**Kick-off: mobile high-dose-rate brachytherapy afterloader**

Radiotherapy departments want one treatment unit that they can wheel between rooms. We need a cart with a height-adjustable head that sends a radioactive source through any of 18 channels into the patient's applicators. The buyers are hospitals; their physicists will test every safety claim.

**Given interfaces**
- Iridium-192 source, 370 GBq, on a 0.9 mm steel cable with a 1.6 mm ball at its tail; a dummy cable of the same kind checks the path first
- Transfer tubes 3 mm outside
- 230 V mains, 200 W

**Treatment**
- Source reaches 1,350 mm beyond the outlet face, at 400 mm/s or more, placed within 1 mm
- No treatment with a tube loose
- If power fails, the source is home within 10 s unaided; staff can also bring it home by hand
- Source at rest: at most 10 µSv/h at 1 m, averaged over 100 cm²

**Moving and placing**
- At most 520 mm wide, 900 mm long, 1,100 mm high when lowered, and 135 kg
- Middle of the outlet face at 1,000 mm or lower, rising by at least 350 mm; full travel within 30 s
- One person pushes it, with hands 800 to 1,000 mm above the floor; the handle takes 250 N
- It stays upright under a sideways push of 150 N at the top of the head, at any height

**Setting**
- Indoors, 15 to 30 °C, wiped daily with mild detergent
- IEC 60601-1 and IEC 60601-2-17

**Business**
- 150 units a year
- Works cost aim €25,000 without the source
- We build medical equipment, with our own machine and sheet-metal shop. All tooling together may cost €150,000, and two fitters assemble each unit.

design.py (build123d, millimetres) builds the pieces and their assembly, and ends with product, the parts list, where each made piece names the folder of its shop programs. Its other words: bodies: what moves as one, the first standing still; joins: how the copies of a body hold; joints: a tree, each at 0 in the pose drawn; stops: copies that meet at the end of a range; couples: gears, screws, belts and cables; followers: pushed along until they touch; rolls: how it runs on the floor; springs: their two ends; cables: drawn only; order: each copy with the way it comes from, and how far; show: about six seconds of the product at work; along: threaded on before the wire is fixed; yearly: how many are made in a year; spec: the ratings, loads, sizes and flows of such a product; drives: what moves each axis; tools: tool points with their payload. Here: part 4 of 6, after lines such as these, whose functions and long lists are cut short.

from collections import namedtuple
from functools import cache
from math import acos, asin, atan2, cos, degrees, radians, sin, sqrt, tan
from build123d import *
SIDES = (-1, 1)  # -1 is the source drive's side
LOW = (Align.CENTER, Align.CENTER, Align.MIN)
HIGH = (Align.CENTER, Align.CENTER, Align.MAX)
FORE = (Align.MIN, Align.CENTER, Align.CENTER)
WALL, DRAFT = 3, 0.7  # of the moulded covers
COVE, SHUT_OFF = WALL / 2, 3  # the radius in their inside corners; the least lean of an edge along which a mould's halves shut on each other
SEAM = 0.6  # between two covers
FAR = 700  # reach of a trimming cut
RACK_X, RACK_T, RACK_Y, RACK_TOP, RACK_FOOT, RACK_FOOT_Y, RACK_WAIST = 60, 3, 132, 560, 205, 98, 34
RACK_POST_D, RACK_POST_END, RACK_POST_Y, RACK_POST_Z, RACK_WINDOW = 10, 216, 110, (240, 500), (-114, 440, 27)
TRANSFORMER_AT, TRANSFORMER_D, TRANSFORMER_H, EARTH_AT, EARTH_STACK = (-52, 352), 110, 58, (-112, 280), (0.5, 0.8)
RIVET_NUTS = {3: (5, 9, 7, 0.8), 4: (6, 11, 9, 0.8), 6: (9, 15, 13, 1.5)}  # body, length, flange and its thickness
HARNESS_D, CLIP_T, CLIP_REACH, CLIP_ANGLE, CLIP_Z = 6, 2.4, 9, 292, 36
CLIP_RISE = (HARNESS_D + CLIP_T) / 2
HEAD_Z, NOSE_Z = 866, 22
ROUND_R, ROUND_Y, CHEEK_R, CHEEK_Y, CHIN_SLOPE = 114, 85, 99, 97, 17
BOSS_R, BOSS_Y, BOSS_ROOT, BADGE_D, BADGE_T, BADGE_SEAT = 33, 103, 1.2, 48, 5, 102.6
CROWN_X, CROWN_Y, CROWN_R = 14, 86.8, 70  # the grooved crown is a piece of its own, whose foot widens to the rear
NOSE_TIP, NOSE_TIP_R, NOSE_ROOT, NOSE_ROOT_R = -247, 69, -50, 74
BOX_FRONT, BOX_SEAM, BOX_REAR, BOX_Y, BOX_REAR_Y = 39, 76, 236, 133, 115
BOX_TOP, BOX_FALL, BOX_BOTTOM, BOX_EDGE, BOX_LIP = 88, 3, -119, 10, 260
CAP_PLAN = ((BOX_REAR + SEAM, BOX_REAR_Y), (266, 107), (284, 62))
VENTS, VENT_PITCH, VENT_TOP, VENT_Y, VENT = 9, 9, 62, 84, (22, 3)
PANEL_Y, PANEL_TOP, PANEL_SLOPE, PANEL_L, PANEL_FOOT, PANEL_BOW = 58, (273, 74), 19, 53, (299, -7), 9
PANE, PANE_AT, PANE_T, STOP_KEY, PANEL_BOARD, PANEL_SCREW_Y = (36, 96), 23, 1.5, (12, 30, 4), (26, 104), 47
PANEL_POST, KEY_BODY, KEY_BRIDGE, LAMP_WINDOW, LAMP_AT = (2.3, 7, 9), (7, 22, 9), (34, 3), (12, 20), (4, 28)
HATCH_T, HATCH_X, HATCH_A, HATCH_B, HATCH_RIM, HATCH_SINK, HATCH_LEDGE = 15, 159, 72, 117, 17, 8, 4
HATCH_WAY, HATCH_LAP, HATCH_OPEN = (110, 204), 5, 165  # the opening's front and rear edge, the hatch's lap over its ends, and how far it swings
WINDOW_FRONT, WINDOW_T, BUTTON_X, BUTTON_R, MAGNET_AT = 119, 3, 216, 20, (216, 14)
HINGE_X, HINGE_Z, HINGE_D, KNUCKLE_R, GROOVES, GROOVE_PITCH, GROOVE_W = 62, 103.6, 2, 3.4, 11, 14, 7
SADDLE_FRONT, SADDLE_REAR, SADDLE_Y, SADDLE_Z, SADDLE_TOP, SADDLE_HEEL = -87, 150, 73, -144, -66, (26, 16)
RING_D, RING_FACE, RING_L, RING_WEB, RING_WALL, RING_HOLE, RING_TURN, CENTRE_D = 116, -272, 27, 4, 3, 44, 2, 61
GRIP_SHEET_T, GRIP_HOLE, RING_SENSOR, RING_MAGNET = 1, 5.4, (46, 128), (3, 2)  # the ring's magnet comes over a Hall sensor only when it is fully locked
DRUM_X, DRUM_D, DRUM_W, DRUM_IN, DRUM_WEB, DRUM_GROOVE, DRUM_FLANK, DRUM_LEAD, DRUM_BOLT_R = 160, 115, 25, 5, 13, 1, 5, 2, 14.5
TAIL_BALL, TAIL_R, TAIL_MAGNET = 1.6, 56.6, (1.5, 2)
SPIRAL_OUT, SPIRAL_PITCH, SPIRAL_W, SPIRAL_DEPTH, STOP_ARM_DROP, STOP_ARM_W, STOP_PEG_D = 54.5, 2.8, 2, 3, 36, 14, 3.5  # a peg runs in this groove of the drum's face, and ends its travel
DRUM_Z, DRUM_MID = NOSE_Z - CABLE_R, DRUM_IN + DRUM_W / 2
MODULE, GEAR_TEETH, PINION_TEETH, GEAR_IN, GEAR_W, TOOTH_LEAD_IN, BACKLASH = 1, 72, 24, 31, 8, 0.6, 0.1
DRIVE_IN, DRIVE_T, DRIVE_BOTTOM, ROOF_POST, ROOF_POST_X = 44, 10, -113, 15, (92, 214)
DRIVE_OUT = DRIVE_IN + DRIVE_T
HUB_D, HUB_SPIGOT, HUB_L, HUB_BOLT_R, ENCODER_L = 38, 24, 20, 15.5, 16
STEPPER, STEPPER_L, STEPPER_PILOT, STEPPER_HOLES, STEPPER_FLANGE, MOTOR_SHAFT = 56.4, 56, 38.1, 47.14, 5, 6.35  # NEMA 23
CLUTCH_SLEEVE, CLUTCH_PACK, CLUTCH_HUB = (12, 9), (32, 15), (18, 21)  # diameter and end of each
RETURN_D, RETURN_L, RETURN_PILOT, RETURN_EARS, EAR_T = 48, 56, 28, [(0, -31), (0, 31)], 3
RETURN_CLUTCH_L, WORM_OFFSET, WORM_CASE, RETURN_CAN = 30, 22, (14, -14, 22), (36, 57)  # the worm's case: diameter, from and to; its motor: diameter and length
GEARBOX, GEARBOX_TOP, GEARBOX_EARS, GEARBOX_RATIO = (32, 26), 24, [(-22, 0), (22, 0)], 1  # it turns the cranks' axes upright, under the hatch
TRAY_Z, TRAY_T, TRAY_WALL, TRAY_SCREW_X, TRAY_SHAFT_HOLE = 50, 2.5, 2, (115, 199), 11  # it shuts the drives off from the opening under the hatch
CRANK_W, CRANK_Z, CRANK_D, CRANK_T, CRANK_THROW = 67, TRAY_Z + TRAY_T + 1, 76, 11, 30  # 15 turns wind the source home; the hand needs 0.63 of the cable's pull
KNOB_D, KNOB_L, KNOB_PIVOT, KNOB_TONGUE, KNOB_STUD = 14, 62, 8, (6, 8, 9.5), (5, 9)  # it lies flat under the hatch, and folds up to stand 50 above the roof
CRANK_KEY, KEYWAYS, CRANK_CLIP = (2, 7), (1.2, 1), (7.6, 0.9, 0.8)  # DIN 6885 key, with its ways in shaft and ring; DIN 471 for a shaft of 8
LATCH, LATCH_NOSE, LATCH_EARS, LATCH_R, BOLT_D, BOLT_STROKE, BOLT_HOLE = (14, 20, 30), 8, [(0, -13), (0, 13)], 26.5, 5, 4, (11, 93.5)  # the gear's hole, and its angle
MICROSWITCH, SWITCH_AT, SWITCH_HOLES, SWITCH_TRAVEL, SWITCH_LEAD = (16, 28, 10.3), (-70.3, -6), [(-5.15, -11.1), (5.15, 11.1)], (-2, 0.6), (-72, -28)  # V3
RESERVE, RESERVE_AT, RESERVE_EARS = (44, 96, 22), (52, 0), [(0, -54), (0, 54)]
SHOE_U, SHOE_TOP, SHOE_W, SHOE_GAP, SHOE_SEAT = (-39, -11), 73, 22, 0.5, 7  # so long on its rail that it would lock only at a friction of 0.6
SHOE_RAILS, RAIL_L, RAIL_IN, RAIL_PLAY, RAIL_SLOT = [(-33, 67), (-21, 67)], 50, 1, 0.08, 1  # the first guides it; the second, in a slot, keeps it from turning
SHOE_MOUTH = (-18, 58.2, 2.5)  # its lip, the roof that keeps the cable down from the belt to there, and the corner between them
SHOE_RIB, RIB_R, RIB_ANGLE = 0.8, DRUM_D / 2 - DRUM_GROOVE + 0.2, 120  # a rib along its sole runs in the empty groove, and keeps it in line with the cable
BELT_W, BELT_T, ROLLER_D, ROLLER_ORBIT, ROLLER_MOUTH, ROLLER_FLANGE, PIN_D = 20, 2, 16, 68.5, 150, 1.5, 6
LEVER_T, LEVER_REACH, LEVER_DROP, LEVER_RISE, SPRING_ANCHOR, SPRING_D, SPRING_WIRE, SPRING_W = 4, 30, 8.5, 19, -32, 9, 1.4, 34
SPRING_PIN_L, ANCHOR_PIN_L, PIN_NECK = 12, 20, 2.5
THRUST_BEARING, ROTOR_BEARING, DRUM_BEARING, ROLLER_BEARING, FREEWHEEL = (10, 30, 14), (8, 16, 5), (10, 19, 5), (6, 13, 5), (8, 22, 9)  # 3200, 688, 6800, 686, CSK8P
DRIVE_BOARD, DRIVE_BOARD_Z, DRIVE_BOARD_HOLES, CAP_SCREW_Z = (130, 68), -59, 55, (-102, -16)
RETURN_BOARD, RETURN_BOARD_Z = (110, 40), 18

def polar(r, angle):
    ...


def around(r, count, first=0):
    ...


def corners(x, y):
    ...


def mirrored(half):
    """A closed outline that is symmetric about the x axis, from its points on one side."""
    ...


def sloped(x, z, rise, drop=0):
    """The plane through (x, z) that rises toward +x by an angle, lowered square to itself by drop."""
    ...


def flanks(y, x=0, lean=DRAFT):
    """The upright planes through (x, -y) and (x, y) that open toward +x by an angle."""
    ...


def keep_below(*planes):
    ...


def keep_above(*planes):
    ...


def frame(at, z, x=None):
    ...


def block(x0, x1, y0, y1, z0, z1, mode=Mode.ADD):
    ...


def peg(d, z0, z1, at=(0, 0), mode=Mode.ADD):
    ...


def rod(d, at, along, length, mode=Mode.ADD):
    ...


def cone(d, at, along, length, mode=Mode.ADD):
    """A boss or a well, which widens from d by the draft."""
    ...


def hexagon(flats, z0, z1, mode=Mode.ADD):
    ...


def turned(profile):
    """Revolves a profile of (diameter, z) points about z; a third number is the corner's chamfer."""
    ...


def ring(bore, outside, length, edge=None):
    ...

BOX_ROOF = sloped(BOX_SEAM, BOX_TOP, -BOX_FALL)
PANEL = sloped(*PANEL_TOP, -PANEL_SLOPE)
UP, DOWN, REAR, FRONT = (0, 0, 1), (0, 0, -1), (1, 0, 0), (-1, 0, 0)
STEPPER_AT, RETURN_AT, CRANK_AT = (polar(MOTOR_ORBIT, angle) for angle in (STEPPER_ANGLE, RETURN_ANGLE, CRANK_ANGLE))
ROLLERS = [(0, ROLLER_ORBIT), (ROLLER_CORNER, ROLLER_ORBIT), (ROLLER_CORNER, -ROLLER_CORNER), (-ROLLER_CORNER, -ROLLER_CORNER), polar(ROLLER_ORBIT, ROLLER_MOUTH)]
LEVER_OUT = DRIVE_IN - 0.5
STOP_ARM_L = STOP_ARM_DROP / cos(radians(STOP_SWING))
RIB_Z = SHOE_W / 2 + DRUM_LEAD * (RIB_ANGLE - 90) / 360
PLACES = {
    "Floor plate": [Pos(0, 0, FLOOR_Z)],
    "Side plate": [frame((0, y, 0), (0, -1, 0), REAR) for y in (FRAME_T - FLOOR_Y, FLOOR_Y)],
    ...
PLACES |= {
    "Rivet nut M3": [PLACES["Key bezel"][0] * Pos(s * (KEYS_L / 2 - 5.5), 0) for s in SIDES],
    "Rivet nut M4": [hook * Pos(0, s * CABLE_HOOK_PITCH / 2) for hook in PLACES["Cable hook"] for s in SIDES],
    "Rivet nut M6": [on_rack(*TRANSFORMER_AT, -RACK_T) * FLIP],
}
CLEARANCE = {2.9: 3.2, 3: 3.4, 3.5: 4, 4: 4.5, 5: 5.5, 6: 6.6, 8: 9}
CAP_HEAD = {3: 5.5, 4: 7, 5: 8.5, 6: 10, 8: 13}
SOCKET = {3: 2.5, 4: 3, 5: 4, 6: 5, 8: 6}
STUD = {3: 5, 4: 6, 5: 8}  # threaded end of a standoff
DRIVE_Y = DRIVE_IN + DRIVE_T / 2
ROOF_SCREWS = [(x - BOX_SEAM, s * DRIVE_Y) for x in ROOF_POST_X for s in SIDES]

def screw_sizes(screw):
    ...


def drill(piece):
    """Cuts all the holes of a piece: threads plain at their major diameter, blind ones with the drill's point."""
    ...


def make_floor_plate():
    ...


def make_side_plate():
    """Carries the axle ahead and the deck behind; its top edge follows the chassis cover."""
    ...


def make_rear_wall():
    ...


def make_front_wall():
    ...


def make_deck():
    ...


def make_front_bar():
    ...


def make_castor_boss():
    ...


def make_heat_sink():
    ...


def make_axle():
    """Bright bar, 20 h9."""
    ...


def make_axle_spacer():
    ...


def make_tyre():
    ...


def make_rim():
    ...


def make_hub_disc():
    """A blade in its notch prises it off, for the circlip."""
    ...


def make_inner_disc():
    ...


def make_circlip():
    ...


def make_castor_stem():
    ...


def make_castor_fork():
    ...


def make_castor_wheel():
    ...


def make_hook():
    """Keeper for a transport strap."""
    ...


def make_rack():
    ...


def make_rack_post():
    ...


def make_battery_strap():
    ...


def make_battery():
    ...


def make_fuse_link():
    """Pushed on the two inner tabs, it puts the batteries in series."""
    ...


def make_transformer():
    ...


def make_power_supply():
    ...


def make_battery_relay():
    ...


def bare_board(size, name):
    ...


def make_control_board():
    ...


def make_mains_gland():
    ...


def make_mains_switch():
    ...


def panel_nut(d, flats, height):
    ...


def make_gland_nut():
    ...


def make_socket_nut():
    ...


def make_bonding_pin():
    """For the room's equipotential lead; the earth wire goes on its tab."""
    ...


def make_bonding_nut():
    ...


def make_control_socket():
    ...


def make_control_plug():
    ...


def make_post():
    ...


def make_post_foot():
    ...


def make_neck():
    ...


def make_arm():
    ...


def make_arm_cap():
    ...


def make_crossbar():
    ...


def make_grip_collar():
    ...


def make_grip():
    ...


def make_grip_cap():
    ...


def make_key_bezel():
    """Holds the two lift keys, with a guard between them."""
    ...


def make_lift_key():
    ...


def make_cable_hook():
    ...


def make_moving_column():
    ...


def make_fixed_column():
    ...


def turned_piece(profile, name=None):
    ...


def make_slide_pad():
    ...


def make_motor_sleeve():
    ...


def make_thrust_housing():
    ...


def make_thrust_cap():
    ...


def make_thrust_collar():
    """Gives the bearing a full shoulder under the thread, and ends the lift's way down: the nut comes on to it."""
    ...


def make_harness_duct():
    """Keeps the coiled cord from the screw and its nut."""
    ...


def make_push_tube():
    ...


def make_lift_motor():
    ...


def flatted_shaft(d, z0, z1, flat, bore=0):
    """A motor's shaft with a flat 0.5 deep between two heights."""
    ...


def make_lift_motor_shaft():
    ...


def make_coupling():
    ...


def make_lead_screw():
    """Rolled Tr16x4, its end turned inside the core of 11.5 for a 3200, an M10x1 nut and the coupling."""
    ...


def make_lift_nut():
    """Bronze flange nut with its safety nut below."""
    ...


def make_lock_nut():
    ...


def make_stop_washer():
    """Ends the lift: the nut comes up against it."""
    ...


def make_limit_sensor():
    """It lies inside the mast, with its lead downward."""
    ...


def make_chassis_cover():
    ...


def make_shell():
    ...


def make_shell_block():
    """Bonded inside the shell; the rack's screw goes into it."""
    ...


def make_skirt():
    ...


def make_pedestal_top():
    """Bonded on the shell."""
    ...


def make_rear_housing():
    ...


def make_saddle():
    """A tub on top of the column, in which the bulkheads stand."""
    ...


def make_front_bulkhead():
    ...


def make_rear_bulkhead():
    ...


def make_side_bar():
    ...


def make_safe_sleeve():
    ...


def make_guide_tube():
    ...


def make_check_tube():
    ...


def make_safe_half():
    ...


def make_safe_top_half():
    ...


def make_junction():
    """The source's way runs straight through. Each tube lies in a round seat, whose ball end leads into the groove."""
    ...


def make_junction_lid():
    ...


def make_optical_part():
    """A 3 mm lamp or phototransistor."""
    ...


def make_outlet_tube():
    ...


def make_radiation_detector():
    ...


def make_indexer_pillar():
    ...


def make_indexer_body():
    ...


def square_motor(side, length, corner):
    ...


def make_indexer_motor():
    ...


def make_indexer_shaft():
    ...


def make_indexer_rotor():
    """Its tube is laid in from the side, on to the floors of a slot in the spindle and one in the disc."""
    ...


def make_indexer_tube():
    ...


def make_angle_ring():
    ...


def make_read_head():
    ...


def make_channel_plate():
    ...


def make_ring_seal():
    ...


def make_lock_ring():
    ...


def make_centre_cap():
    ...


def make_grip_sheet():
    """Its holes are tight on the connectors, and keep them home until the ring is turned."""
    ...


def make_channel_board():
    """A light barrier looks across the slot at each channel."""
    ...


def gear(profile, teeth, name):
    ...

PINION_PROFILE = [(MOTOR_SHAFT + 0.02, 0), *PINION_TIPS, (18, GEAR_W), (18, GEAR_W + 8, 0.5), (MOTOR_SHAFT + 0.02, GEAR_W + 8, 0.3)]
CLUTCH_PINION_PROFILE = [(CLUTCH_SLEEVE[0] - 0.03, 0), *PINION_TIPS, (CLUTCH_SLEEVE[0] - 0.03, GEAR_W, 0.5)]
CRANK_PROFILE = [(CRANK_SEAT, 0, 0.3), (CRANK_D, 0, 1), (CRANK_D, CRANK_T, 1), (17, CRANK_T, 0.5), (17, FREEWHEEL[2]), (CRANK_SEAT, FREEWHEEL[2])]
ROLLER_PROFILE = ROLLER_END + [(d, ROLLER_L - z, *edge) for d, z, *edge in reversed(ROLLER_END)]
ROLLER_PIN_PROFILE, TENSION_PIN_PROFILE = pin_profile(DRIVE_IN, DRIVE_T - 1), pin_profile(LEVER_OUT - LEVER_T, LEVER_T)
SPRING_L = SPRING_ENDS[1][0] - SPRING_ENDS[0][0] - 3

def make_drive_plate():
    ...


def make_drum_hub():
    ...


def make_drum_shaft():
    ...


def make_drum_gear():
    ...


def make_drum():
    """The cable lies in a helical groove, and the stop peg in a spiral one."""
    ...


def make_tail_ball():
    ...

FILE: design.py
def shoe_outline(r=DRUM_D / 2 + SHOE_GAP):
    front, rear = ((u, sqrt(r ** 2 - u ** 2)) for u in SHOE_U)
    with BuildSketch() as outline:
        with BuildLine():
            RadiusArc(front, rear, r)
            Polyline(rear, (rear[0], SHOE_TOP), (front[0], SHOE_TOP), front)
        make_face()
    return outline.sketch


def make_shoe():
    """Takes the cable off the drum in line with its groove, and leads it into a nylon tube."""
    with BuildPart() as shoe:
        extrude(shoe_outline(), SHOE_W, dir=UP)
        extrude(Pos(0, 0, RIB_Z) * shoe_outline(RIB_R), SHOE_RIB / 2, both=True)
        with BuildSketch():
            with Locations(SHOE_MOUTH[:2]):
                RectangleRounded(20, 20, SHOE_MOUTH[2], align=(Align.MIN, Align.MAX))
            with Locations(SHOE_RAILS[1]):
                SlotCenterToCenter(RAIL_SLOT, PIN_D + RAIL_PLAY)
        extrude(amount=SHOE_W, mode=Mode.SUBTRACT)
        drill("Shoe")
    return shoe.part


def make_encoder():
    with BuildPart() as encoder:
        turned([(26, 0), (HUB_D, 0), (HUB_D, ENCODER_L), (0, ENCODER_L), (0, ENCODER_L - 2), (26, ENCODER_L - 2)])
        for at in around(HUB_BOLT_R, 3):
            peg(3.4, 0, ENCODER_L, at, Mode.SUBTRACT)
    return encoder.part


def make_code_wheel():
    with BuildPart() as wheel:
        turned([(10.02, 0), (12.6, 0), (12.6, 1), (16, 1), (16, 9), (25, 9), (25, 10), (10.02, 10)])
        with BuildSketch(Plane.YZ), Locations((0, 5)):
            Circle(3 / 2)
        extrude(amount=9, mode=Mode.SUBTRACT)
    return wheel.part


def make_stepper():
    with BuildPart() as motor:
        square_motor(STEPPER, STEPPER_L, 2)
        peg(STEPPER_PILOT, -1.6, 0)
        peg(MOTOR_SHAFT + 0.05, -2, STEPPER_L - 4, mode=Mode.SUBTRACT)
        for at in corners(STEPPER_HOLES / 2, STEPPER_HOLES / 2):
            peg(4.5, 0, STEPPER_FLANGE, at, Mode.SUBTRACT)
            peg(14, STEPPER_FLANGE, STEPPER_L, at, Mode.SUBTRACT)
    return motor.part


def make_motor_shaft():
    return flatted_shaft(MOTOR_SHAFT, GEAR_IN - DRIVE_OUT, 40, (GEAR_IN - DRIVE_OUT, -2))


def eared_flange(ears, screw=3):
    """The two lugs by which a bought unit is screwed to a drive plate."""
    with BuildSketch() as flange:
        SlotCenterPoint((0, 0), ears[1], 3 * screw)
        with Locations(*ears):
            Circle(CLEARANCE[screw] / 2, mode=Mode.SUBTRACT)
    extrude(flange.sketch, EAR_T)


def make_return_motor():
    """The clutch and, beyond it, the worm wheel lie on the pinion's axis; worm and motor stand upright along the box cover."""
    (case_d, start, end), (can_d, can_l), worm_z = WORM_CASE, RETURN_CAN, (RETURN_CLUTCH_L + RETURN_L) / 2
    with BuildPart() as motor:
        turned([(0, -2), (RETURN_PILOT, -2), (RETURN_PILOT, 0), (RETURN_D, 0), (RETURN_D, RETURN_L, 3), (0, RETURN_L)])
        rod(case_d, (-WORM_OFFSET, start, worm_z), (0, 1, 0), end - start)
        rod(can_d, (-WORM_OFFSET, end, worm_z), (0, 1, 0), can_l)
        eared_flange(RETURN_EARS)
        peg(MOTOR_SHAFT + 0.05, -2, 41, mode=Mode.SUBTRACT)
    return motor.part


def make_pinion():
    return gear(PINION_PROFILE, PINION_TEETH, "Pinion")


def make_clutch_pinion():
    return gear(CLUTCH_PINION_PROFILE, PINION_TEETH, "Clutch pinion")


def make_slip_clutch():
    """Its hub is set on the stepper's shaft, and its sleeve carries the pinion."""
    (sleeve, pack_start), (pack, pack_end), (hub, end), bore = CLUTCH_SLEEVE, CLUTCH_PACK, CLUTCH_HUB, MOTOR_SHAFT + 0.02
    with BuildPart() as clutch:
        turned([(bore, 0), (sleeve, 0, 0.3), (sleeve, GEAR_W), (16, GEAR_W), (16, pack_start), (pack, pack_start, 0.5), (pack, pack_end, 0.5), (hub, pack_end), (hub, end), (bore, end, 0.3)])
        rod(4, (0, 0, end - 3), REAR, hub, Mode.SUBTRACT)
    return clutch.part


GEARBOX_FOOT, GEARBOX_INPUT_END = DRUM_Z + CRANK_AT[1] - 4 - CRANK_Z, CRANK_W - DRIVE_OUT - FREEWHEEL[0] / 2 - 0.3  # where its two shafts end


def make_crank_gearbox():
    width, length = GEARBOX
    with BuildPart() as case:
        block(-width / 2, width / 2, -width / 2, GEARBOX_TOP, 0, length)
        peg(RETURN_PILOT, -2, 0)
        eared_flange(GEARBOX_EARS)
        peg(MOTOR_SHAFT + 0.05, -2, GEARBOX_INPUT_END + 0.05, mode=Mode.SUBTRACT)
        rod(FREEWHEEL[0] + 0.05, (0, -4.1, CRANK_W - DRIVE_OUT), (0, 1, 0), FAR, Mode.SUBTRACT)
    return case.part


def make_gearbox_input():
    return flatted_shaft(MOTOR_SHAFT, GEAR_IN - DRIVE_OUT, GEARBOX_INPUT_END, (GEAR_IN - DRIVE_OUT, -6))


def make_gearbox_output():
    d, _, width = FREEWHEEL
    collar = DRUM_Z + CRANK_AT[1] + GEARBOX_TOP + 0.1 - CRANK_Z
    groove, groove_w, _ = CRANK_CLIP
    with BuildPart() as shaft:
        turned([(0, GEARBOX_FOOT), (d, GEARBOX_FOOT), (d, collar), (d + 2, collar), (d + 2, 0), (d, 0), (d, width), (groove, width), (groove, width + groove_w), (d, width + groove_w), (d, CRANK_T, 0.3), (0, CRANK_T)])
        with BuildSketch(Plane.YZ.offset(d / 2 - KEYWAYS[0])), Locations((0, width / 2)):
            SlotOverall(*CRANK_KEY[::-1], rotation=90)
        extrude(amount=d, mode=Mode.SUBTRACT)
    return shaft.part


def make_crank_key():
    with BuildPart() as key:
        with BuildSketch():
            SlotOverall(*CRANK_KEY[::-1])
        extrude(amount=CRANK_KEY[0])
    return key.part


def make_freewheel_inner_ring():
    with BuildPart() as inner:
        add(make_inner_ring(*FREEWHEEL))
        block(0, FREEWHEEL[0] / 2 + KEYWAYS[1], -CRANK_KEY[0] / 2 - 0.01, CRANK_KEY[0] / 2 + 0.01, 0, FREEWHEEL[2], Mode.SUBTRACT)
    return inner.part


def make_crank_clip():
    groove, _, t = CRANK_CLIP
    with BuildPart() as clip:
        turned(ring(groove, 11, t))
        block(-11, 0, -0.6, 0.6, 0, t, Mode.SUBTRACT)
    return clip.part


ARMATURE, BOLT_TIP = (8, 5, 15), GEAR_IN + GEAR_W + 0.5 - BOLT_STROKE - DRIVE_OUT  # square, from, to


def make_park_latch():
    """Its spring shoots the bolt into the source drum's gear; only with the stop loop shut and the drives on does it pull it back."""
    side, start, end = ARMATURE
    with BuildPart() as latch:
        Box(*LATCH, align=LOW)
        eared_flange(LATCH_EARS)
        peg(LATCH_NOSE, -DRIVE_T, 0)
        peg(BOLT_D + 0.05, -DRIVE_T, start, mode=Mode.SUBTRACT)
        with Locations((0, 0, start)):
            Box(side + 0.1, side + 0.1, end - start + BOLT_STROKE, align=LOW, mode=Mode.SUBTRACT)
    return latch.part


def make_latch_bolt():
    """It is square against paying out, and bevelled so that the drum can always wind in."""
    side, start, end = ARMATURE
    with BuildPart() as bolt:
        peg(BOLT_D, BOLT_TIP, start)
        block(-side / 2, side / 2, -side / 2, side / 2, start, end)
        keep_above(Plane((0, -BOLT_D / 2, BOLT_TIP + BOLT_STROKE), z_dir=(0, 1, 1)))
    return bolt.part


PLUNGER, PLUNGER_FOOT, PLUNGER_TIP = (3, 6), (2, 5, 8), -SPIRAL_OUT - STOP_ARM_W / 2 - SWITCH_AT[0]


def make_park_switch():
    """The stop arm presses it in the last half turn before the park place."""
    with BuildPart() as switch:
        Box(*MICROSWITCH, align=HIGH)
        for at in SWITCH_HOLES:
            peg(3.2, -MICROSWITCH[2], 0, at, Mode.SUBTRACT)
        with Locations((-SWITCH_TRAVEL[1], -SWITCH_AT[1], -MICROSWITCH[2] / 2)):
            for length, width, height in ((FAR, *PLUNGER), (PLUNGER_FOOT[0] + SWITCH_TRAVEL[1] - SWITCH_TRAVEL[0], *PLUNGER_FOOT[1:])):
                Box(length, width + 0.1, height + 0.1, align=FORE, mode=Mode.SUBTRACT)
    return switch.part


def make_switch_plunger():
    with BuildPart() as plunger:
        Box(PLUNGER_TIP, *PLUNGER, align=FORE)
        Box(*PLUNGER_FOOT, align=FORE)
    return plunger.part


def make_reserve_pack():
    with BuildPart() as pack:
        Box(*RESERVE, align=LOW)
        fillet(pack.edges().filter_by(Axis.Z), 3)
        eared_flange(RESERVE_EARS, 4)
    return pack.part


def make_source_crank():
    """It sits on a freewheel, so that it can only wind in."""
    return turned_piece(CRANK_PROFILE, "Source crank")


KNOB_PIN = 4


def make_knob_fork():
    """The fixed part of a fold-away handle, whose own spring holds the grip flat or upright."""
    (width, height, _), (stud, length) = KNOB_TONGUE, KNOB_STUD
    with BuildPart() as fork:
        turned([(0, -length), (stud, -length, 0.5), (stud, 0), (KNOB_D, 0), (KNOB_D, KNOB_PIVOT + 5, 1), (0, KNOB_PIVOT + 5)])
        block(-height / 2, KNOB_D, -width / 2 - 0.05, width / 2 + 0.05, KNOB_PIVOT - height / 2, FAR, Mode.SUBTRACT)
        rod(KNOB_PIN, (0, -width / 2 - 0.05, KNOB_PIVOT), (0, 1, 0), width + 0.1)
    return fork.part


def make_crank_knob():
    width, height, length = KNOB_TONGUE
    with BuildPart() as knob:
        turned([(0, length), (KNOB_D - 2, length, 0.5), (KNOB_D, KNOB_L - 20), (KNOB_D, KNOB_L, 2), (0, KNOB_L)])
        with BuildSketch(Plane.XZ):
            SlotCenterPoint((0, length / 2), (0, length), height)
            Circle(KNOB_PIN / 2 + 0.03, mode=Mode.SUBTRACT)
        extrude(amount=width / 2, both=True)
    return knob.part


def make_roller_pin():
    return turned_piece(ROLLER_PIN_PROFILE)


def make_tension_pin():
    return turned_piece(TENSION_PIN_PROFILE)


def make_roller():
    """Runs on two ball bearings."""
    return turned_piece(ROLLER_PROFILE)


def make_roller_outer_ring():
    """Its shields lie back from its faces, clear of the pin's shoulder and clip."""
    with BuildPart() as outer:
        add(make_outer_ring(*ROLLER_BEARING))
        for z in (0, ROLLER_BEARING[2] - 0.3):
            peg(11.4, z, z + 0.3, mode=Mode.SUBTRACT)
    return outer.part


def make_roller_clip():
    with BuildPart() as clip:
        turned(ring(5, 11, 0.7))
        with BuildSketch():
            Polygon((0, -1.6), (8, -4), (8, 4), (0, 1.6), align=None)
        extrude(amount=1, mode=Mode.SUBTRACT)
    return clip.part


def make_tension_lever():
    with BuildPart() as lever:
        with BuildSketch():
            SlotCenterPoint((LEVER_REACH / 2, LEVER_DROP / 2), (LEVER_REACH, LEVER_DROP), 14)
            SlotCenterPoint((0, LEVER_RISE / 2), (0, LEVER_RISE), 10)
        extrude(amount=LEVER_T)
        drill("Tension lever")
    return lever.part


def make_stop_arm():
    with BuildPart() as arm:
        with BuildSketch():
            SlotCenterPoint((STOP_ARM_L / 2, 0), (STOP_ARM_L, 0), STOP_ARM_W)
        extrude(amount=LEVER_T)
        drill("Stop arm")
    return arm.part


PEG_NECK = DRUM_IN + DRUM_W + 0.4 - LEVER_OUT + LEVER_T
PEG_TIP = PEG_NECK + 0.1 - SPIRAL_DEPTH
STOP_PEG_PROFILE = [(0, PEG_TIP), (SPIRAL_W - 0.1, PEG_TIP, 0.5), (SPIRAL_W - 0.1, PEG_NECK, 0.3), (4, PEG_NECK, 0.3), (4, 0), (STOP_PEG_D + 0.03, 0), (STOP_PEG_D + 0.03, LEVER_T, 0.4), (0, LEVER_T)]


def make_stop_peg():
    return turned_piece(STOP_PEG_PROFILE)


def make_lever_pivot():
    """Shoulder screw, 6 on the shoulder, M5."""
    with BuildPart() as screw:
        turned([(0, -9.5), (10, -9.5, 0.5), (10, -5), (PIN_D, -5), (PIN_D, 0), (5, 0), (5, 8, 0.5), (0, 8)])
        hexagon(3, -9.5, -7, Mode.SUBTRACT)
    return screw.part


def make_tension_spring():
    return turned_piece(ring(SPRING_D - 2 * SPRING_WIRE, SPRING_D, SPRING_L))


def belt_loop(grow):
    """One face of the belt: round the rollers, then back round the drum."""
    wheels = [(Vector(*at), -(ROLLER_D / 2 + grow)) for at in ROLLERS] + [(Vector(0, 0), DRUM_D / 2 + BELT_T - grow)]
    runs = []
    for (a, ra), (b, rb) in zip(wheels, wheels[1:] + wheels[:1]):
        heading = degrees(atan2((b - a).Y, (b - a).X) - asin((rb - ra) / (b - a).length))
        runs.append((a + Vector(*polar(ra, heading - 90)), b + Vector(*polar(rb, heading - 90))))
    edges = []
    for (start, end), (after, _) in zip(runs, runs[1:] + runs[:1]):
        edges += [Edge.make_line(start, end), Edge.make_tangent_arc(end, end - start, after)]
    return Face(Wire(edges))


def make_belt():
    with BuildPart() as belt:
        extrude(belt_loop(BELT_T), BELT_W, dir=UP)
        extrude(belt_loop(0), BELT_W, dir=UP, mode=Mode.SUBTRACT)
    return belt.part


def make_drive_board():
    return bare_board(DRIVE_BOARD, "Drive board")


def make_return_board():
    return bare_board(RETURN_BOARD, "Return board")


# ================================================================ Covers of the head
def cheek_body(r, half, rear, edge):
    """A disc across the head whose upper and lower side run on to the rear."""
    chin, crown = polar(r, -90 - CHIN_SLOPE), polar(r, 90 + DRAFT)
    heel, nape = ((rear, z + (rear - x) * tan(radians(rise))) for (x, z), rise in ((chin, -CHIN_SLOPE), (crown, DRAFT)))
    with BuildPart() as body:
        with BuildSketch(Plane.XZ):
            with BuildLine():
                ThreePointArc(crown, (-r, 0), chin)
                Polyline(chin, heel, nape, crown)
            make_face()
        extrude(amount=half + 5, both=True)
        keep_below(*flanks(half))
        fillet([e for e in body.edges() if abs(e.center().Y) > half - 5 and e.center().X < rear - 0.01], edge)
    return body.part


def box_front(inset, rear):
    """The rounded start of the box, ahead of the seam."""
    with BuildPart() as body:
        block(BOX_FRONT + inset, rear, -FAR, FAR, -FAR, FAR)
        keep_below(*flanks(BOX_Y - inset, BOX_SEAM), sloped(BOX_SEAM, BOX_TOP, DRAFT, inset))
        keep_above(sloped(BOX_SEAM, BOX_BOTTOM + inset, -DRAFT))
        fillet(body.edges().filter_by(Axis.Z).group_by(Axis.X)[0], 26 - inset)
        fillet([e for e in body.edges() if abs(e.center().Z - (BOX_TOP + BOX_BOTTOM) / 2) > 90 and e.center().X < rear - 0.01], BOX_EDGE - inset)
        keep_above(sloped(*polar(CHEEK_R - inset - 1, -90 - CHIN_SLOPE), -CHIN_SLOPE))
    return body.part


def front_body(inset):
    rear, r = BOX_SEAM + inset, BOSS_R - inset
    with BuildPart() as nose:
        with Locations(frame((NOSE_TIP + inset, 0, NOSE_Z), (1, 0, 0), (0, 0, -1))):
            Cone(NOSE_TIP_R - inset, NOSE_ROOT_R - inset, NOSE_ROOT - NOSE_TIP - inset, align=LOW)
        fillet(nose.edges().filter_by(GeomType.CIRCLE).sort_by(Axis.X)[0], 9 - inset)
    with BuildPart() as boss:
        with BuildSketch(Plane.XZ):
            with BuildLine():
                (x, z), end = polar(r, 90 + DRAFT), BOX_SEAM - 10
                ThreePointArc((x, z), (-r, 0), (x, -z))
                Polyline((x, -z), *((end, s * (z + (end - x) * tan(radians(DRAFT)))) for s in SIDES), (x, z))
            make_face()
        extrude(amount=BOSS_Y + 5, both=True)
        keep_below(*flanks(BOSS_Y - inset))
        fillet([e for e in boss.edges() if abs(e.center().Y) > CHEEK_Y and e.center().X < end - 0.01], 4.5 - inset)
    with BuildPart() as body:
        add(cheek_body(ROUND_R - inset, ROUND_Y - inset, rear, 6 - inset))
        add(nose.part)
        if not inset:
            fillet([e for e in body.edges(Select.NEW) if e.geom_type == GeomType.BSPLINE], 4)
        for feature, before, radius in ((cheek_body(CHEEK_R - inset, CHEEK_Y - inset, rear, 7 - inset), rear, COVE), (boss.part, end, BOSS_ROOT), (box_front(inset, rear), rear, COVE)):
            add(feature)
            if not inset:
                fillet([e for e in body.edges(Select.NEW) if e.center().X < before - 0.01], radius)
    return body.part


def front_gaps():
    """Open to the rear: for the saddle below, and for the crown above."""
    gaps = []
    for x, sides, z0, z1 in ((SADDLE_FRONT - SEAM, flanks(SADDLE_Y + 1.5), -FAR, SADDLE_TOP + SEAM), (CROWN_X, flanks(CROWN_Y + 0.1, CROWN_X, SHUT_OFF), CHEEK_R - 8, FAR)):
        with BuildPart() as gap:
            block(x, FAR, -FAR, FAR, z0, z1)
            keep_below(*sides)
        gaps.append(gap.part)
    return gaps


def front_moulding():
    with BuildPart() as cover:
        add(front_body(0))
        add(front_body(WALL), mode=Mode.SUBTRACT)
        rod(RING_D + 2, (NOSE_TIP - 1, 0, NOSE_Z), REAR, 10, Mode.SUBTRACT)
        add(front_gaps(), mode=Mode.SUBTRACT)
        for s in SIDES:
            rod(BADGE_D + 0.6, (0, s * BADGE_SEAT, 0), (0, s, 0), 5, Mode.SUBTRACT)
    return cover.part


def make_front_cover():
    with BuildPart() as cover:
        add(front_moulding())
        drill("Front cover")
    return cover.part


def groove_places():
    return [(k - (GROOVES - 1) / 2) * GROOVE_PITCH for k in range(GROOVES)]


def make_crown():
    """Bonded into the front cover; carries the hatch's hinge."""
    centre, level = Vector(CROWN_X, ROUND_R + 0.2 - CROWN_R), sloped(0, CHEEK_R, DRAFT)
    humps = []
    for inset in (0, WALL):
        with BuildPart() as hump:
            with BuildSketch(Plane.XZ):
                with Locations(centre):
                    Circle(CROWN_R - inset)
            extrude(amount=ROUND_R, both=True)
            keep_below(*flanks(ROUND_Y - inset))
            fillet([e for e in hump.edges() if abs(e.center().Y) > 10], 6 - inset)
        humps.append(hump.part)
    with BuildPart() as lips:
        with Locations(level):
            for s in SIDES:
                block(CROWN_X + 1, BOX_SEAM - 1, s * (ROUND_Y - 6), s * (CHEEK_Y - WALL - 1), -2 * WALL, -WALL)
        add(cheek_body(CHEEK_R - WALL, CHEEK_Y - WALL, BOX_SEAM, 7 - WALL), mode=Mode.INTERSECT)
    with BuildPart() as crown:
        block(CROWN_X, BOX_SEAM, -FAR, FAR, 0, FAR)
        keep_below(level, *flanks(CROWN_Y, CROWN_X, SHUT_OFF))
        add(humps[0])
        add(humps[1], mode=Mode.SUBTRACT)
        keep_above(level.offset(-WALL), Plane.YZ.offset(CROWN_X))
        keep_below(Plane.YZ.offset(BOX_SEAM))
        add(lips.part)
        rim = lambda depth, angle: centre + Vector(*polar(CROWN_R - depth, angle))
        for y in groove_places():  # they run out at the hatch's teeth
            with BuildSketch(Plane.XZ.offset(-y)):
                with BuildLine():
                    ThreePointArc(rim(0.6, 91), rim(1.3, 72), rim(1.5, 53))
                    Polyline(rim(1.5, 53), (HINGE_X - 4, rim(1.5, 53).Y), (HINGE_X - 4, ROUND_R), rim(-8, 91), rim(0.6, 91))
                make_face()
            extrude(amount=GROOVE_W / 2, both=True, mode=Mode.SUBTRACT)
        for y in groove_places() + [(GROOVES + 1) / 2 * GROOVE_PITCH]:  # knuckles
            with BuildSketch(Plane.XZ.offset(GROOVE_PITCH / 2 - y)):
                with Locations((HINGE_X, HINGE_Z)):
                    Circle(KNUCKLE_R)
                    Rectangle(2 * KNUCKLE_R, HINGE_Z - CHEEK_R + 1, align=(Align.CENTER, Align.MAX))
                    Circle(HINGE_D / 2 + 0.05, mode=Mode.SUBTRACT)
            extrude(amount=(GROOVE_PITCH - GROOVE_W) / 2, both=True)
    return crown.part


def box_body(plan, inset, lower=0):
    """The box of the head over a plan, with its falling top and round edges."""
    with BuildPart() as body:
        with BuildSketch(Plane.XY.offset(-FAR / 2)):
            Polygon(*mirrored(plan), align=None)
        extrude(amount=FAR)
        keep_below(BOX_ROOF.offset(-inset - lower))
        keep_above(sloped(BOX_SEAM, BOX_BOTTOM + inset, DRAFT))
        fillet([e for e in body.edges() if abs(e.center().Y) > 100 and abs(e.tangent_at().X) > 0.9], BOX_EDGE - inset)
    return body.part


def sleeve_body(inset, front, rear):
    return box_body([(x, BOX_Y - inset + (BOX_REAR_Y - BOX_Y) * (x - BOX_SEAM) / (BOX_REAR - BOX_SEAM)) for x in (front, rear)], inset)


def opening_plan(grow=0):
    with BuildSketch() as plan:
        with Locations((HATCH_X - BOX_SEAM, 0)):
            Ellipse(HATCH_A - HATCH_LAP + grow, HATCH_B - HATCH_LAP + grow)
        with Locations((sum(HATCH_WAY) / 2 - BOX_SEAM, 0)):
            Rectangle(HATCH_WAY[1] - HATCH_WAY[0] + 2 * grow, FAR, mode=Mode.INTERSECT)
        fillet(plan.vertices(), 6 + grow)
    return plan.sketch


def hatch_way():
    """The opening under the hatch, through which the cranks are reached."""
    with BuildPart() as way:
        extrude(BOX_ROOF.offset(-WALL - 1) * opening_plan(), FAR, dir=UP)
    return way.part


def make_crank_tray():
    """Its wall comes up to the roof all round the opening: neither a finger nor what is dropped gets to belts, drums or gears."""
    with BuildPart() as tray:
        extrude(Pos(BOX_SEAM, 0) * opening_plan(TRAY_WALL), BOX_TOP - TRAY_Z, dir=UP)
        extrude(Pos(BOX_SEAM, 0, TRAY_T) * opening_plan(), BOX_TOP - TRAY_Z, dir=UP, mode=Mode.SUBTRACT)
        keep_below(sloped(BOX_SEAM, BOX_TOP - TRAY_Z, -BOX_FALL, WALL + SEAM))
        drill("Crank tray")
    return tray.part


def box_moulding():
    with BuildPart() as cover:
        add(sleeve_body(0, BOX_SEAM + SEAM, BOX_REAR))
        add(sleeve_body(WALL, BOX_SEAM, BOX_REAR + 1), mode=Mode.SUBTRACT)
        with BuildSketch(BOX_ROOF):  # the lip that lies over the rear cap
            with BuildLine():
                x, y = BOX_REAR - BOX_SEAM - 1, BOX_REAR_Y - BOX_EDGE - 1
                ThreePointArc((x, -y), (BOX_LIP - BOX_SEAM, 0), (x, y))
                Line((x, y), (x, -y))
            make_face()
        extrude(amount=-WALL)
        add(hatch_way(), mode=Mode.SUBTRACT)
    return cover.part


def make_box_cover():
    with BuildPart() as cover:
        add(box_moulding())
        drill("Box cover")
    return cover.part

def panel_body(inset):
    """The wedge that carries the indicator panel."""
    tip = PANEL.from_local_coords((PANEL_L, 0, 0))
    lean = degrees(atan2(tip.Z - PANEL_FOOT[1], tip.X - PANEL_FOOT[0]))
    with BuildPart() as body:
        with BuildSketch(sloped(tip.X, tip.Z, lean - 90, -30)):
            with BuildLine():
                y = PANEL_Y + 2
                ThreePointArc((-PANEL_BOW - inset, -y), (-inset, 0), (-PANEL_BOW - inset, y))
                Polyline((-PANEL_BOW - inset, y), (-70, y), (-70, -y), (-PANEL_BOW - inset, -y))
            make_face()
        extrude(amount=-150)
        keep_below(PANEL.offset(-inset), BOX_ROOF.offset(-WALL - SEAM - inset), *flanks(PANEL_Y - inset, PANEL_FOOT[0], -DRAFT))
        keep_above(sloped(PANEL_FOOT[0], PANEL_FOOT[1] + inset, DRAFT), Plane.YZ.offset(CAP_PLAN[1][0] - inset))
        if inset == WALL:
            fillet([e for e in body.edges() if e.center().X > CAP_PLAN[1][0]], COVE)
    return body.part


def cap_body(inset):
    (x0, y0), (x1, y1), (x2, y2) = CAP_PLAN
    with BuildPart() as trough:  # the panel lies between two shoulders
        block(x0, FAR, -FAR, FAR, 0, FAR)
        keep_above(PANEL.offset(-inset))
        keep_below(*flanks(PANEL_Y - 5 + inset, x2))
    with BuildPart() as body:
        add(box_body([(x0 - inset / 3, y0 - inset), (x1 - 0.7 * inset, y1 - inset), (x2 - inset, y2 - inset / 3)], inset, WALL + SEAM))
        if inset == WALL:
            fillet([e for e in body.edges() if e.center().X > x1 - WALL - COVE], COVE)
        add(trough.part, mode=Mode.SUBTRACT)
        add(panel_body(inset))
        if not inset:
            fillet([e for e in body.edges(Select.NEW) if abs(e.center().X - x2) < 0.1 and e.center().Z < PANEL.origin.Z - 10], COVE)
    return body.part


def cap_hollow():
    """The inside of the cap, whose wall is thicker under the stop key."""
    width, t = KEY_BRIDGE
    with BuildPart() as hollow:
        add(cap_body(WALL))
        with Locations(PANEL.location * Pos(PANE_AT - PANE[0] / 2, 0, -PANE_T)):
            Box(PANEL_L, width, 2 * t, align=FORE, mode=Mode.SUBTRACT)
    return hollow.part


def pane_seat():
    """The recess for the pane, a window over each pair of lamps, and the hole for the stop key."""
    depth = PANE_T + KEY_BRIDGE[1] + 1
    key = (PANE_AT + (KEY_BRIDGE[1] / 2 + 1) * tan(radians(PANEL_SLOPE)), 0), (KEY_BODY[0] + 1.4, KEY_BODY[1] + 0.4), depth
    windows = [((PANE_AT + LAMP_AT[0], s * LAMP_AT[1]), LAMP_WINDOW, WALL + 1) for s in SIDES]
    with BuildPart() as seat:
        for at, size, floor in (((PANE_AT, 0), (PANE[0] + 1.5, PANE[1] + 0.4), PANE_T), key, *windows):
            with BuildSketch(PANEL.offset(-floor)):
                with Locations(at):
                    Rectangle(*size)
            extrude(amount=FAR, dir=UP)
    return seat.part


CAP_SCREWS = [(s * DRIVE_Y, z) for s in SIDES for z in CAP_SCREW_Z]


def make_rear_cap():
    rear = CAP_PLAN[2][0]
    with BuildPart() as cap:
        add(cap_body(0))
        add(cap_hollow(), mode=Mode.SUBTRACT)
        for at in CAP_SCREWS:
            cone(13, (BOX_REAR, *at), REAR, rear - BOX_REAR - 1)
            fillet([e for e in cap.edges(Select.NEW) if e.center().X > BOX_REAR + 1], COVE)
            cone(8.6, (BOX_REAR + 4, *at), REAR, 60, Mode.SUBTRACT)
        with Locations(*[(rear - 8, s * VENT_Y, VENT_TOP - k * VENT_PITCH) for s in SIDES for k in range(VENTS)]):
            Box(24, *VENT, mode=Mode.SUBTRACT)
        add(pane_seat(), mode=Mode.SUBTRACT)
        drill("Rear cap")
    return cap.part


def make_panel_post():
    return turned_piece(ring(*PANEL_POST))


def window_plan(inset):
    with BuildSketch() as plan:
        with Locations((HATCH_X - BOX_SEAM, 0)):
            Ellipse(HATCH_A - HATCH_RIM - inset, HATCH_B - HATCH_RIM - inset)
        with Locations((WINDOW_FRONT - BOX_SEAM + inset, 0)):
            Rectangle(FAR, FAR, align=(Align.MAX, Align.CENTER), mode=Mode.SUBTRACT)
        with Locations((BUTTON_X - BOX_SEAM, 0)):
            Ellipse(BUTTON_R + inset, 1.8 * BUTTON_R + inset, mode=Mode.SUBTRACT)
        fillet(plan.vertices().group_by(Axis.X)[0], 14 - inset)
    return plan.sketch


def make_hatch():
    """Lies on the roof of the box; origin at the seam."""
    hinge = BOX_ROOF.to_local_coords(Vector(HINGE_X, 0, HINGE_Z))
    under, top, button = hinge.Z - KNUCKLE_R + 0.8, hinge.Z + KNUCKLE_R - 1, BUTTON_X - BOX_SEAM
    with BuildPart() as hatch:
        with BuildSketch() as plan:
            with Locations((HATCH_X - BOX_SEAM, 0)):
                Ellipse(HATCH_A, HATCH_B)
            with Locations((1.5, 0)):
                Rectangle(HATCH_X - BOX_SEAM, 2 * CHEEK_Y, align=(Align.MIN, Align.CENTER))
            fillet([v for v in plan.vertices() if 10 < v.X < 80], 40)
        extrude(amount=HATCH_T)
        fillet(hatch.faces().sort_by(Axis.Z)[-1].edges().filter_by(lambda e: e.center().X > 3), 4)
        extrude(Pos(0, 0, HATCH_T - HATCH_SINK - WINDOW_T) * window_plan(0), HATCH_T, dir=UP, mode=Mode.SUBTRACT)
        fillet(hatch.faces().sort_by(Axis.Z)[-1].inner_wires()[0].edges(), 3.5)
        extrude(window_plan(HATCH_LEDGE), HATCH_T, dir=UP, mode=Mode.SUBTRACT)
        with BuildSketch(Plane.XZ):  # the tongue, with teeth between the crown's knuckles
            Polygon((hinge.X + KNUCKLE_R + 1, under), (30, under), (30, HATCH_T - 0.2), (hinge.X + KNUCKLE_R + 1, top), align=None)
        extrude(amount=ROUND_Y, both=True)
        for y in groove_places():
            with BuildSketch(Plane.XZ.offset(-y)):
                with Locations((hinge.X, hinge.Z)):
                    Circle(KNUCKLE_R)
                Polygon((hinge.X, under), (hinge.X + 6, under), (hinge.X + 6, top - 0.3), (hinge.X, top), align=None)
                with Locations((hinge.X, hinge.Z)):
                    Circle(HINGE_D / 2 + 0.15, mode=Mode.SUBTRACT)
            extrude(amount=GROOVE_W / 2 - 0.4, both=True)
        with Locations((button, 0, HATCH_T - 14)):  # the finger's hump
            Sphere(21, arc_size1=38, align=None)
        for s in SIDES:
            peg(10.2, 0, 3.1, (MAGNET_AT[0] - BOX_SEAM, s * MAGNET_AT[1]), Mode.SUBTRACT)
        for at in ROOF_SCREWS:  # room for their heads
            peg(8.6, 0, 2.7, at, Mode.SUBTRACT)
    return hatch.part


def make_hatch_window():
    with BuildPart() as window:
        extrude(window_plan(0.3), WINDOW_T, dir=UP)
    return window.part


HINGE_L = (GROOVES + 1) * GROOVE_PITCH - GROOVE_W


def make_hinge_pin():
    with BuildPart() as pin:
        Cylinder(HINGE_D / 2, HINGE_L)
    return pin.part


BADGE_PROFILE = [(0, 0), (BADGE_D, 0), (BADGE_D, BADGE_T, 1.2), (0, BADGE_T)]


def make_badge():
    return turned_piece(BADGE_PROFILE, "Badge")


def make_panel_pane():
    with BuildPart() as pane:
        with BuildSketch():
            Rectangle(*PANE)
            RectangleRounded(STOP_KEY[0] + 0.6, STOP_KEY[1] + 0.6, 1.8, mode=Mode.SUBTRACT)
        extrude(amount=PANE_T)
    return pane.part


def make_stop_key():
    """It stands through the pane on the cap's bridge, which takes a blow; barbs hold it there."""
    half, under = KEY_BODY[1] / 2, -KEY_BRIDGE[1] - 0.1
    with BuildPart() as key:
        with BuildSketch():
            RectangleRounded(*STOP_KEY[:2], 1.5)
        extrude(amount=STOP_KEY[2])
        chamfer(key.edges().group_by(Axis.Z)[-1], 0.8)
        Box(*KEY_BODY, align=HIGH)
        with BuildSketch(Plane.YZ):
            Polygon((-half - 0.7, under), (-half, 1 - KEY_BODY[2]), (half, 1 - KEY_BODY[2]), (half + 0.7, under), align=None)
        extrude(amount=2, both=True)
    return key.part


def make_panel_board():
    return bare_board(PANEL_BOARD, "Panel board")


# ================================================================ Standard parts
def make_screw(screw):
    kind, d, length = screw_sizes(screw)
    shank = [(0, -length), (d, -length, 0.1 * d)]
    with BuildPart() as part:
        if kind == "ISO4762":
            turned(shank + [(d, 0), (CAP_HEAD[d], 0), (CAP_HEAD[d], d, 0.1 * d), (0, d)])
            hexagon(SOCKET[d], 0.45 * d, d, Mode.SUBTRACT)
        elif kind == "ISO7380":
            turned(shank + [(d, 0), (1.9 * d, 0), (1.9 * d, 0.08 * d), (1.72 * d, 0.22 * d), (0.77 * d, 0.55 * d), (0, 0.55 * d)])
            hexagon(0.62 * d, 0.15 * d, d, Mode.SUBTRACT)
        elif kind == "ISO10642":
            turned(shank + [(d, -0.62 * d), (2.24 * d, 0), (0, 0)])
            hexagon(0.62 * d, -0.44 * d, 0, Mode.SUBTRACT)
        elif kind == "ISO4026":
            turned(shank + [(d, 0), (0, 0)])
            hexagon(d / 2, -d / 2, 0, Mode.SUBTRACT)
        elif kind == "TAPPING":
            turned([(0, -length), (0.2 * d, -length), (d, 0.8 * d - length), (d, 0), (1.9 * d, 0), (1.9 * d, 0.48 * d), (1.27 * d, 0.83 * d), (0, 0.83 * d)])
        else:  # a hexagon standoff, with a stud below and a tapped hole above
            hexagon(CAP_HEAD[d], 0, length)
            peg(d, -STUD[d], 0)
            peg(d, length - standoff_depth(d, length), length, mode=Mode.SUBTRACT)
    return part.part


def standoff_depth(d, length):
    return min(2.5 * d, length - 0.8)


def make_inner_ring(bore, outside, width):
    return turned_piece(ring(bore, bore + 0.32 * (outside - bore), width))


def make_outer_ring(bore, outside, width):
    return turned_piece(ring(bore + 0.37 * (outside - bore), outside, width, 0.3))


def make_dowel(d, length):
    return turned_piece([(0, 0), (d, 0, 0.1 * d), (d, length, 0.1 * d), (0, length)])


def make_necked_pin(length):
    """DIN 1469, 3 across: the spring's hook lies in its neck."""
    neck = [(d, PIN_NECK + z) for d, z in ((3, -0.8), (2.2, -0.8), (2.2, 0.8), (3, 0.8))]
    return turned_piece([(0, 0), (3, 0, 0.5), *neck, (3, length, 0.3), (0, length)])


def make_rivet_nut(d):
    """Its thread is in the far half."""
    body, length, flange, t = RIVET_NUTS[d]
    return turned_piece([(d + 0.5, t), (flange, t), (flange, 0), (body, 0), (body, -length, 0.4), (d, -length), (d, -0.45 * length), (d + 0.5, -0.45 * length)])


def make_earth_nut():
    return panel_nut(4, 7, 3.2)


def make_harness_clip():
    with BuildPart() as clip:
        block(-5, CLIP_REACH, -5, 5, 0, CLIP_T)
        rod(HARNESS_D + CLIP_T, (CLIP_REACH, -5, CLIP_RISE), (0, 1, 0), 10)
        rod(HARNESS_D, (CLIP_REACH, -5, CLIP_RISE), (0, 1, 0), 10, Mode.SUBTRACT)
        peg(4.3, 0, CLIP_T, mode=Mode.SUBTRACT)
    return clip.part


def make_grommet():
    d = RACK_WINDOW[2]
    return turned_piece([(d - 5, -RACK_T - 1.5), (d + 2, -RACK_T - 1.5, 0.8), (d + 2, -RACK_T), (d, -RACK_T), (d, 0), (d + 4, 0), (d + 4, 1.5, 0.8), (d - 5, 1.5)])


def make_earth_lug():
    with BuildPart() as lug:
        with BuildSketch():
            SlotCenterPoint((0, 4), (0, 8), 8)
            Circle(2.15, mode=Mode.SUBTRACT)
        extrude(amount=EARTH_STACK[1])
        rod(6, (0, 7, 3), (0, 1, 0), 8)
    return lug.part


def make_toothed_washer():
    return turned_piece(ring(4.3, 8, EARTH_STACK[0]))


def make_magnet():
    return turned_piece([(0, 0), (10, 0, 0.2), (10, 3, 0.2), (0, 3)])


def placed(name, shape):
    return [place * shape for place in PLACES[name]]


if __name__ == "__main__":
    assembly = Compound(children=[
        *placed("Floor plate", make_floor_plate()),  # Floor plate
        *placed("Side plate", make_side_plate()),  # Side plate
        *placed("Rear wall", make_rear_wall()),  # Rear wall
        *placed("Front wall", make_front_wall()),  # Front wall
        *placed("Deck", make_deck()),  # Deck
        *placed("Front bar", make_front_bar()),  # Front bar
        *placed("Castor boss", make_castor_boss()),  # Castor boss
        *placed("Heat sink", make_heat_sink()),  # Heat sink
        *placed("Axle", make_axle()),  # Axle
        *placed("Axle spacer", make_axle_spacer()),  # Axle spacer
        *placed("Tyre", make_tyre()),  # Tyre
        *placed("Rim", make_rim()),  # Rim
        *placed("Hub disc", make_hub_disc()),  # Hub disc
        *placed("Inner disc", make_inner_disc()),  # Inner disc
        *placed("Circlip", make_circlip()),  # Circlip
        *placed("Castor stem", make_castor_stem()),  # Castor stem
        *placed("Castor fork", make_castor_fork()),  # Castor fork
        *placed("Castor wheel", make_castor_wheel()),  # Castor wheel
        *placed("Chassis cover", make_chassis_cover()),  # Chassis cover
        *placed("Hook", make_hook()),  # Hook
        *placed("Skirt", make_skirt()),  # Skirt
        *placed("Shell", make_shell()),  # Shell
        *placed("Shell block", make_shell_block()),  # Shell block
        *placed("Pedestal top", make_pedestal_top()),  # Pedestal top
        *placed("Rear housing", make_rear_housing()),  # Rear housing
        *placed("Rack", make_rack()),  # Rack
        *placed("Rack post", make_rack_post()),  # Rack post
        *placed("Battery", make_battery()),  # Battery
        *placed("Battery strap", make_battery_strap()),  # Battery strap
        *placed("Fuse link", make_fuse_link()),  # Fuse link
        *placed("Transformer", make_transformer()),  # Transformer
        *placed("Toothed washer", make_toothed_washer()),  # Toothed washer
        *placed("Earth lug", make_earth_lug()),  # Earth lug
        *placed("Earth nut", make_earth_nut()),  # Earth nut
        *placed("Grommet", make_grommet()),  # Grommet
        *placed("Harness clip", make_harness_clip()),  # Harness clip
        *placed("Harness gland", make_mains_gland()),  # Harness gland
        *placed("Power supply", make_power_supply()),  # Power supply
        *placed("Battery relay", make_battery_relay()),  # Battery relay
        *placed("Control board", make_control_board()),  # Control board
        *placed("Mains gland", make_mains_gland()),  # Mains gland
        *placed("Gland nut", make_gland_nut()),  # Gland nut
        *placed("Socket nut", make_socket_nut()),  # Socket nut
        *placed("Mains switch", make_mains_switch()),  # Mains switch
        *placed("Control socket", make_control_socket()),  # Control socket
        *placed("Control plug", make_control_plug()),  # Control plug
        *placed("Bonding pin", make_bonding_pin()),  # Bonding pin
        *placed("Bonding nut", make_bonding_nut()),  # Bonding nut
        *placed("Post", make_post()),  # Post
        *placed("Post foot", make_post_foot()),  # Post foot
        *placed("Neck", make_neck()),  # Neck
        *placed("Arm", make_arm()),  # Arm
        *placed("Arm cap", make_arm_cap()),  # Arm cap
        *placed("Crossbar", make_crossbar()),  # Crossbar
        *placed("Grip collar", make_grip_collar()),  # Grip collar
        *placed("Grip", make_grip()),  # Grip
        *placed("Grip cap", make_grip_cap()),  # Grip cap
        *placed("Key bezel", make_key_bezel()),  # Key bezel
        *placed("Lift key", make_lift_key()),  # Lift key
        *placed("Cable hook", make_cable_hook()),  # Cable hook
        *placed("Fixed column", make_fixed_column()),  # Fixed column
        *placed("Slide pad", make_slide_pad()),  # Slide pad
        *placed("Limit sensor", make_limit_sensor()),  # Limit sensor
        *placed("Top limit sensor", make_limit_sensor()),  # Top limit sensor
        *placed("Harness duct", make_harness_duct()),  # Harness duct
        *placed("Motor sleeve", make_motor_sleeve()),  # Motor sleeve
        *placed("Lift motor", make_lift_motor()),  # Lift motor
        *placed("Lift motor shaft", make_lift_motor_shaft()),  # Lift motor shaft
        *placed("Coupling", make_coupling()),  # Coupling
        *placed("Thrust housing", make_thrust_housing()),  # Thrust housing
        *placed("Thrust cap", make_thrust_cap()),  # Thrust cap
        *placed("Thrust collar", make_thrust_collar()),  # Thrust collar
        *placed("Thrust outer ring", make_outer_ring(*THRUST_BEARING)),  # Thrust outer ring
        *placed("Thrust inner ring", make_inner_ring(*THRUST_BEARING)),  # Thrust inner ring
        *placed("Lock nut", make_lock_nut()),  # Lock nut
        *placed("Lead screw", make_lead_screw()),  # Lead screw
        *placed("Stop washer", make_stop_washer()),  # Stop washer
        *placed("Lift nut", make_lift_nut()),  # Lift nut
        *placed("Push tube", make_push_tube()),  # Push tube
        *placed("Moving column", make_moving_column()),  # Moving column
        *placed("Saddle", make_saddle()),  # Saddle
        *placed("Front bulkhead", make_front_bulkhead()),  # Front bulkhead
        *placed("Rear bulkhead", make_rear_bulkhead()),  # Rear bulkhead
        *placed("Side bar", make_side_bar()),  # Side bar
        *placed("Safe sleeve", make_safe_sleeve()),  # Safe sleeve
        *placed("Safe half", make_safe_half()),  # Safe half
        *placed("Safe top half", make_safe_top_half()),  # Safe top half
        *placed("Guide tube", make_guide_tube()),  # Guide tube
        *placed("Check tube", make_check_tube()),  # Check tube
        *placed("Junction", make_junction()),  # Junction
        *placed("Junction lid", make_junction_lid()),  # Junction lid
        *placed("Reference lamp", make_optical_part()),  # Reference lamp
        *placed("Reference sensor", make_optical_part()),  # Reference sensor
        *placed("Outlet tube", make_outlet_tube()),  # Outlet tube
        *placed("Radiation detector", make_radiation_detector()),  # Radiation detector
        *placed("Indexer pillar", make_indexer_pillar()),  # Indexer pillar
        *placed("Indexer body", make_indexer_body()),  # Indexer body
        *placed("Indexer motor", make_indexer_motor()),  # Indexer motor
        *placed("Indexer shaft", make_indexer_shaft()),  # Indexer shaft
        *placed("Indexer rotor", make_indexer_rotor()),  # Indexer rotor
        *placed("Indexer tube", make_indexer_tube()),  # Indexer tube
        *placed("Angle ring", make_angle_ring()),  # Angle ring
        *placed("Read head", make_read_head()),  # Read head
        *placed("Plate dowel", make_dowel(3, 10)),  # Plate dowel
        *placed("Rotor outer ring", make_outer_ring(*ROTOR_BEARING)),  # Rotor outer ring
        *placed("Rotor inner ring", make_inner_ring(*ROTOR_BEARING)),  # Rotor inner ring
        *placed("Channel plate", make_channel_plate()),  # Channel plate
        *placed("Ring seal", make_ring_seal()),  # Ring seal
        *placed("Stop pin", make_dowel(3, 10)),  # Stop pin
        *placed("Channel board", make_channel_board()),  # Channel board
        *placed("Grip sheet", make_grip_sheet()),  # Grip sheet
        *placed("Lock ring", make_lock_ring()),  # Lock ring
        *placed("Ring magnet", make_dowel(*RING_MAGNET)),  # Ring magnet
        *placed("Centre cap", make_centre_cap()),  # Centre cap
        *placed("Drive plate", make_drive_plate()),  # Drive plate
        *placed("Drum hub", make_drum_hub()),  # Drum hub
        *placed("Drum outer ring", make_outer_ring(*DRUM_BEARING)),  # Drum outer ring
        *placed("Drum inner ring", make_inner_ring(*DRUM_BEARING)),  # Drum inner ring
        *placed("Drum shaft", make_drum_shaft()),  # Drum shaft
        *placed("Drum gear", make_drum_gear()),  # Drum gear
        *placed("Drum", make_drum()),  # Drum
        *placed("Tail ball", make_tail_ball()),  # Tail ball
        *placed("Tail magnet", make_dowel(*TAIL_MAGNET)),  # Tail magnet
        *placed("Shoe", make_shoe()),  # Shoe
        *placed("Shoe rail", make_dowel(PIN_D, RAIL_L)),  # Shoe rail
        *placed("Encoder", make_encoder()),  # Encoder
        *placed("Code wheel", make_code_wheel()),  # Code wheel
        *placed("Stepper", make_stepper()),  # Stepper
        *placed("Stepper shaft", make_motor_shaft()),  # Stepper shaft
        *placed("Source clutch", make_slip_clutch()),  # Source clutch
        *placed("Check clutch", make_slip_clutch()),  # Check clutch
        *placed("Clutch pinion", make_clutch_pinion()),  # Clutch pinion
        *placed("Return motor", make_return_motor()),  # Return motor
        *placed("Return shaft", make_motor_shaft()),  # Return shaft
        *placed("Pinion", make_pinion()),  # Pinion
        *placed("Crank gearbox", make_crank_gearbox()),  # Crank gearbox
        *placed("Gearbox input", make_gearbox_input()),  # Gearbox input
        *placed("Gearbox output", make_gearbox_output()),  # Gearbox output
        *placed("Freewheel outer ring", make_outer_ring(*FREEWHEEL)),  # Freewheel outer ring
        *placed("Freewheel inner ring", make_freewheel_inner_ring()),  # Freewheel inner ring
        *placed("Source crank", make_source_crank()),  # Source crank
        *placed("Check crank", make_source_crank()),  # Check crank
        *placed("Crank knob", make_crank_knob()),  # Crank knob
        *placed("Knob fork", make_knob_fork()),  # Knob fork
        *placed("Crank key", make_crank_key()),  # Crank key
        *placed("Crank clip", make_crank_clip()),  # Crank clip
        *placed("Crank tray", make_crank_tray()),  # Crank tray
        *placed("Park latch", make_park_latch()),  # Park latch
        *placed("Latch bolt", make_latch_bolt()),  # Latch bolt
        *placed("Park switch", make_park_switch()),  # Park switch
        *placed("Switch plunger", make_switch_plunger()),  # Switch plunger
        *placed("Reserve pack", make_reserve_pack()),  # Reserve pack
        *placed("Roller pin", make_roller_pin()),  # Roller pin
        *placed("Tension pin", make_tension_pin()),  # Tension pin
        *placed("Roller", make_roller()),  # Roller
        *placed("Roller outer ring", make_roller_outer_ring()),  # Roller outer ring
        *placed("Roller inner ring", make_inner_ring(*ROLLER_BEARING)),  # Roller inner ring
        *placed("Roller clip", make_roller_clip()),  # Roller clip
        *placed("Tension lever", make_tension_lever()),  # Tension lever
        *placed("Stop arm", make_stop_arm()),  # Stop arm
        *placed("Stop peg", make_stop_peg()),  # Stop peg
        *placed("Lever pivot", make_lever_pivot()),  # Lever pivot
        *placed("Anchor pin", make_necked_pin(ANCHOR_PIN_L)),  # Anchor pin
        *placed("Spring pin", make_necked_pin(SPRING_PIN_L)),  # Spring pin
        *placed("Tension spring", make_tension_spring()),  # Tension spring
        *placed("Belt", make_belt()),  # Belt
        *placed("Drive board", make_drive_board()),  # Drive board
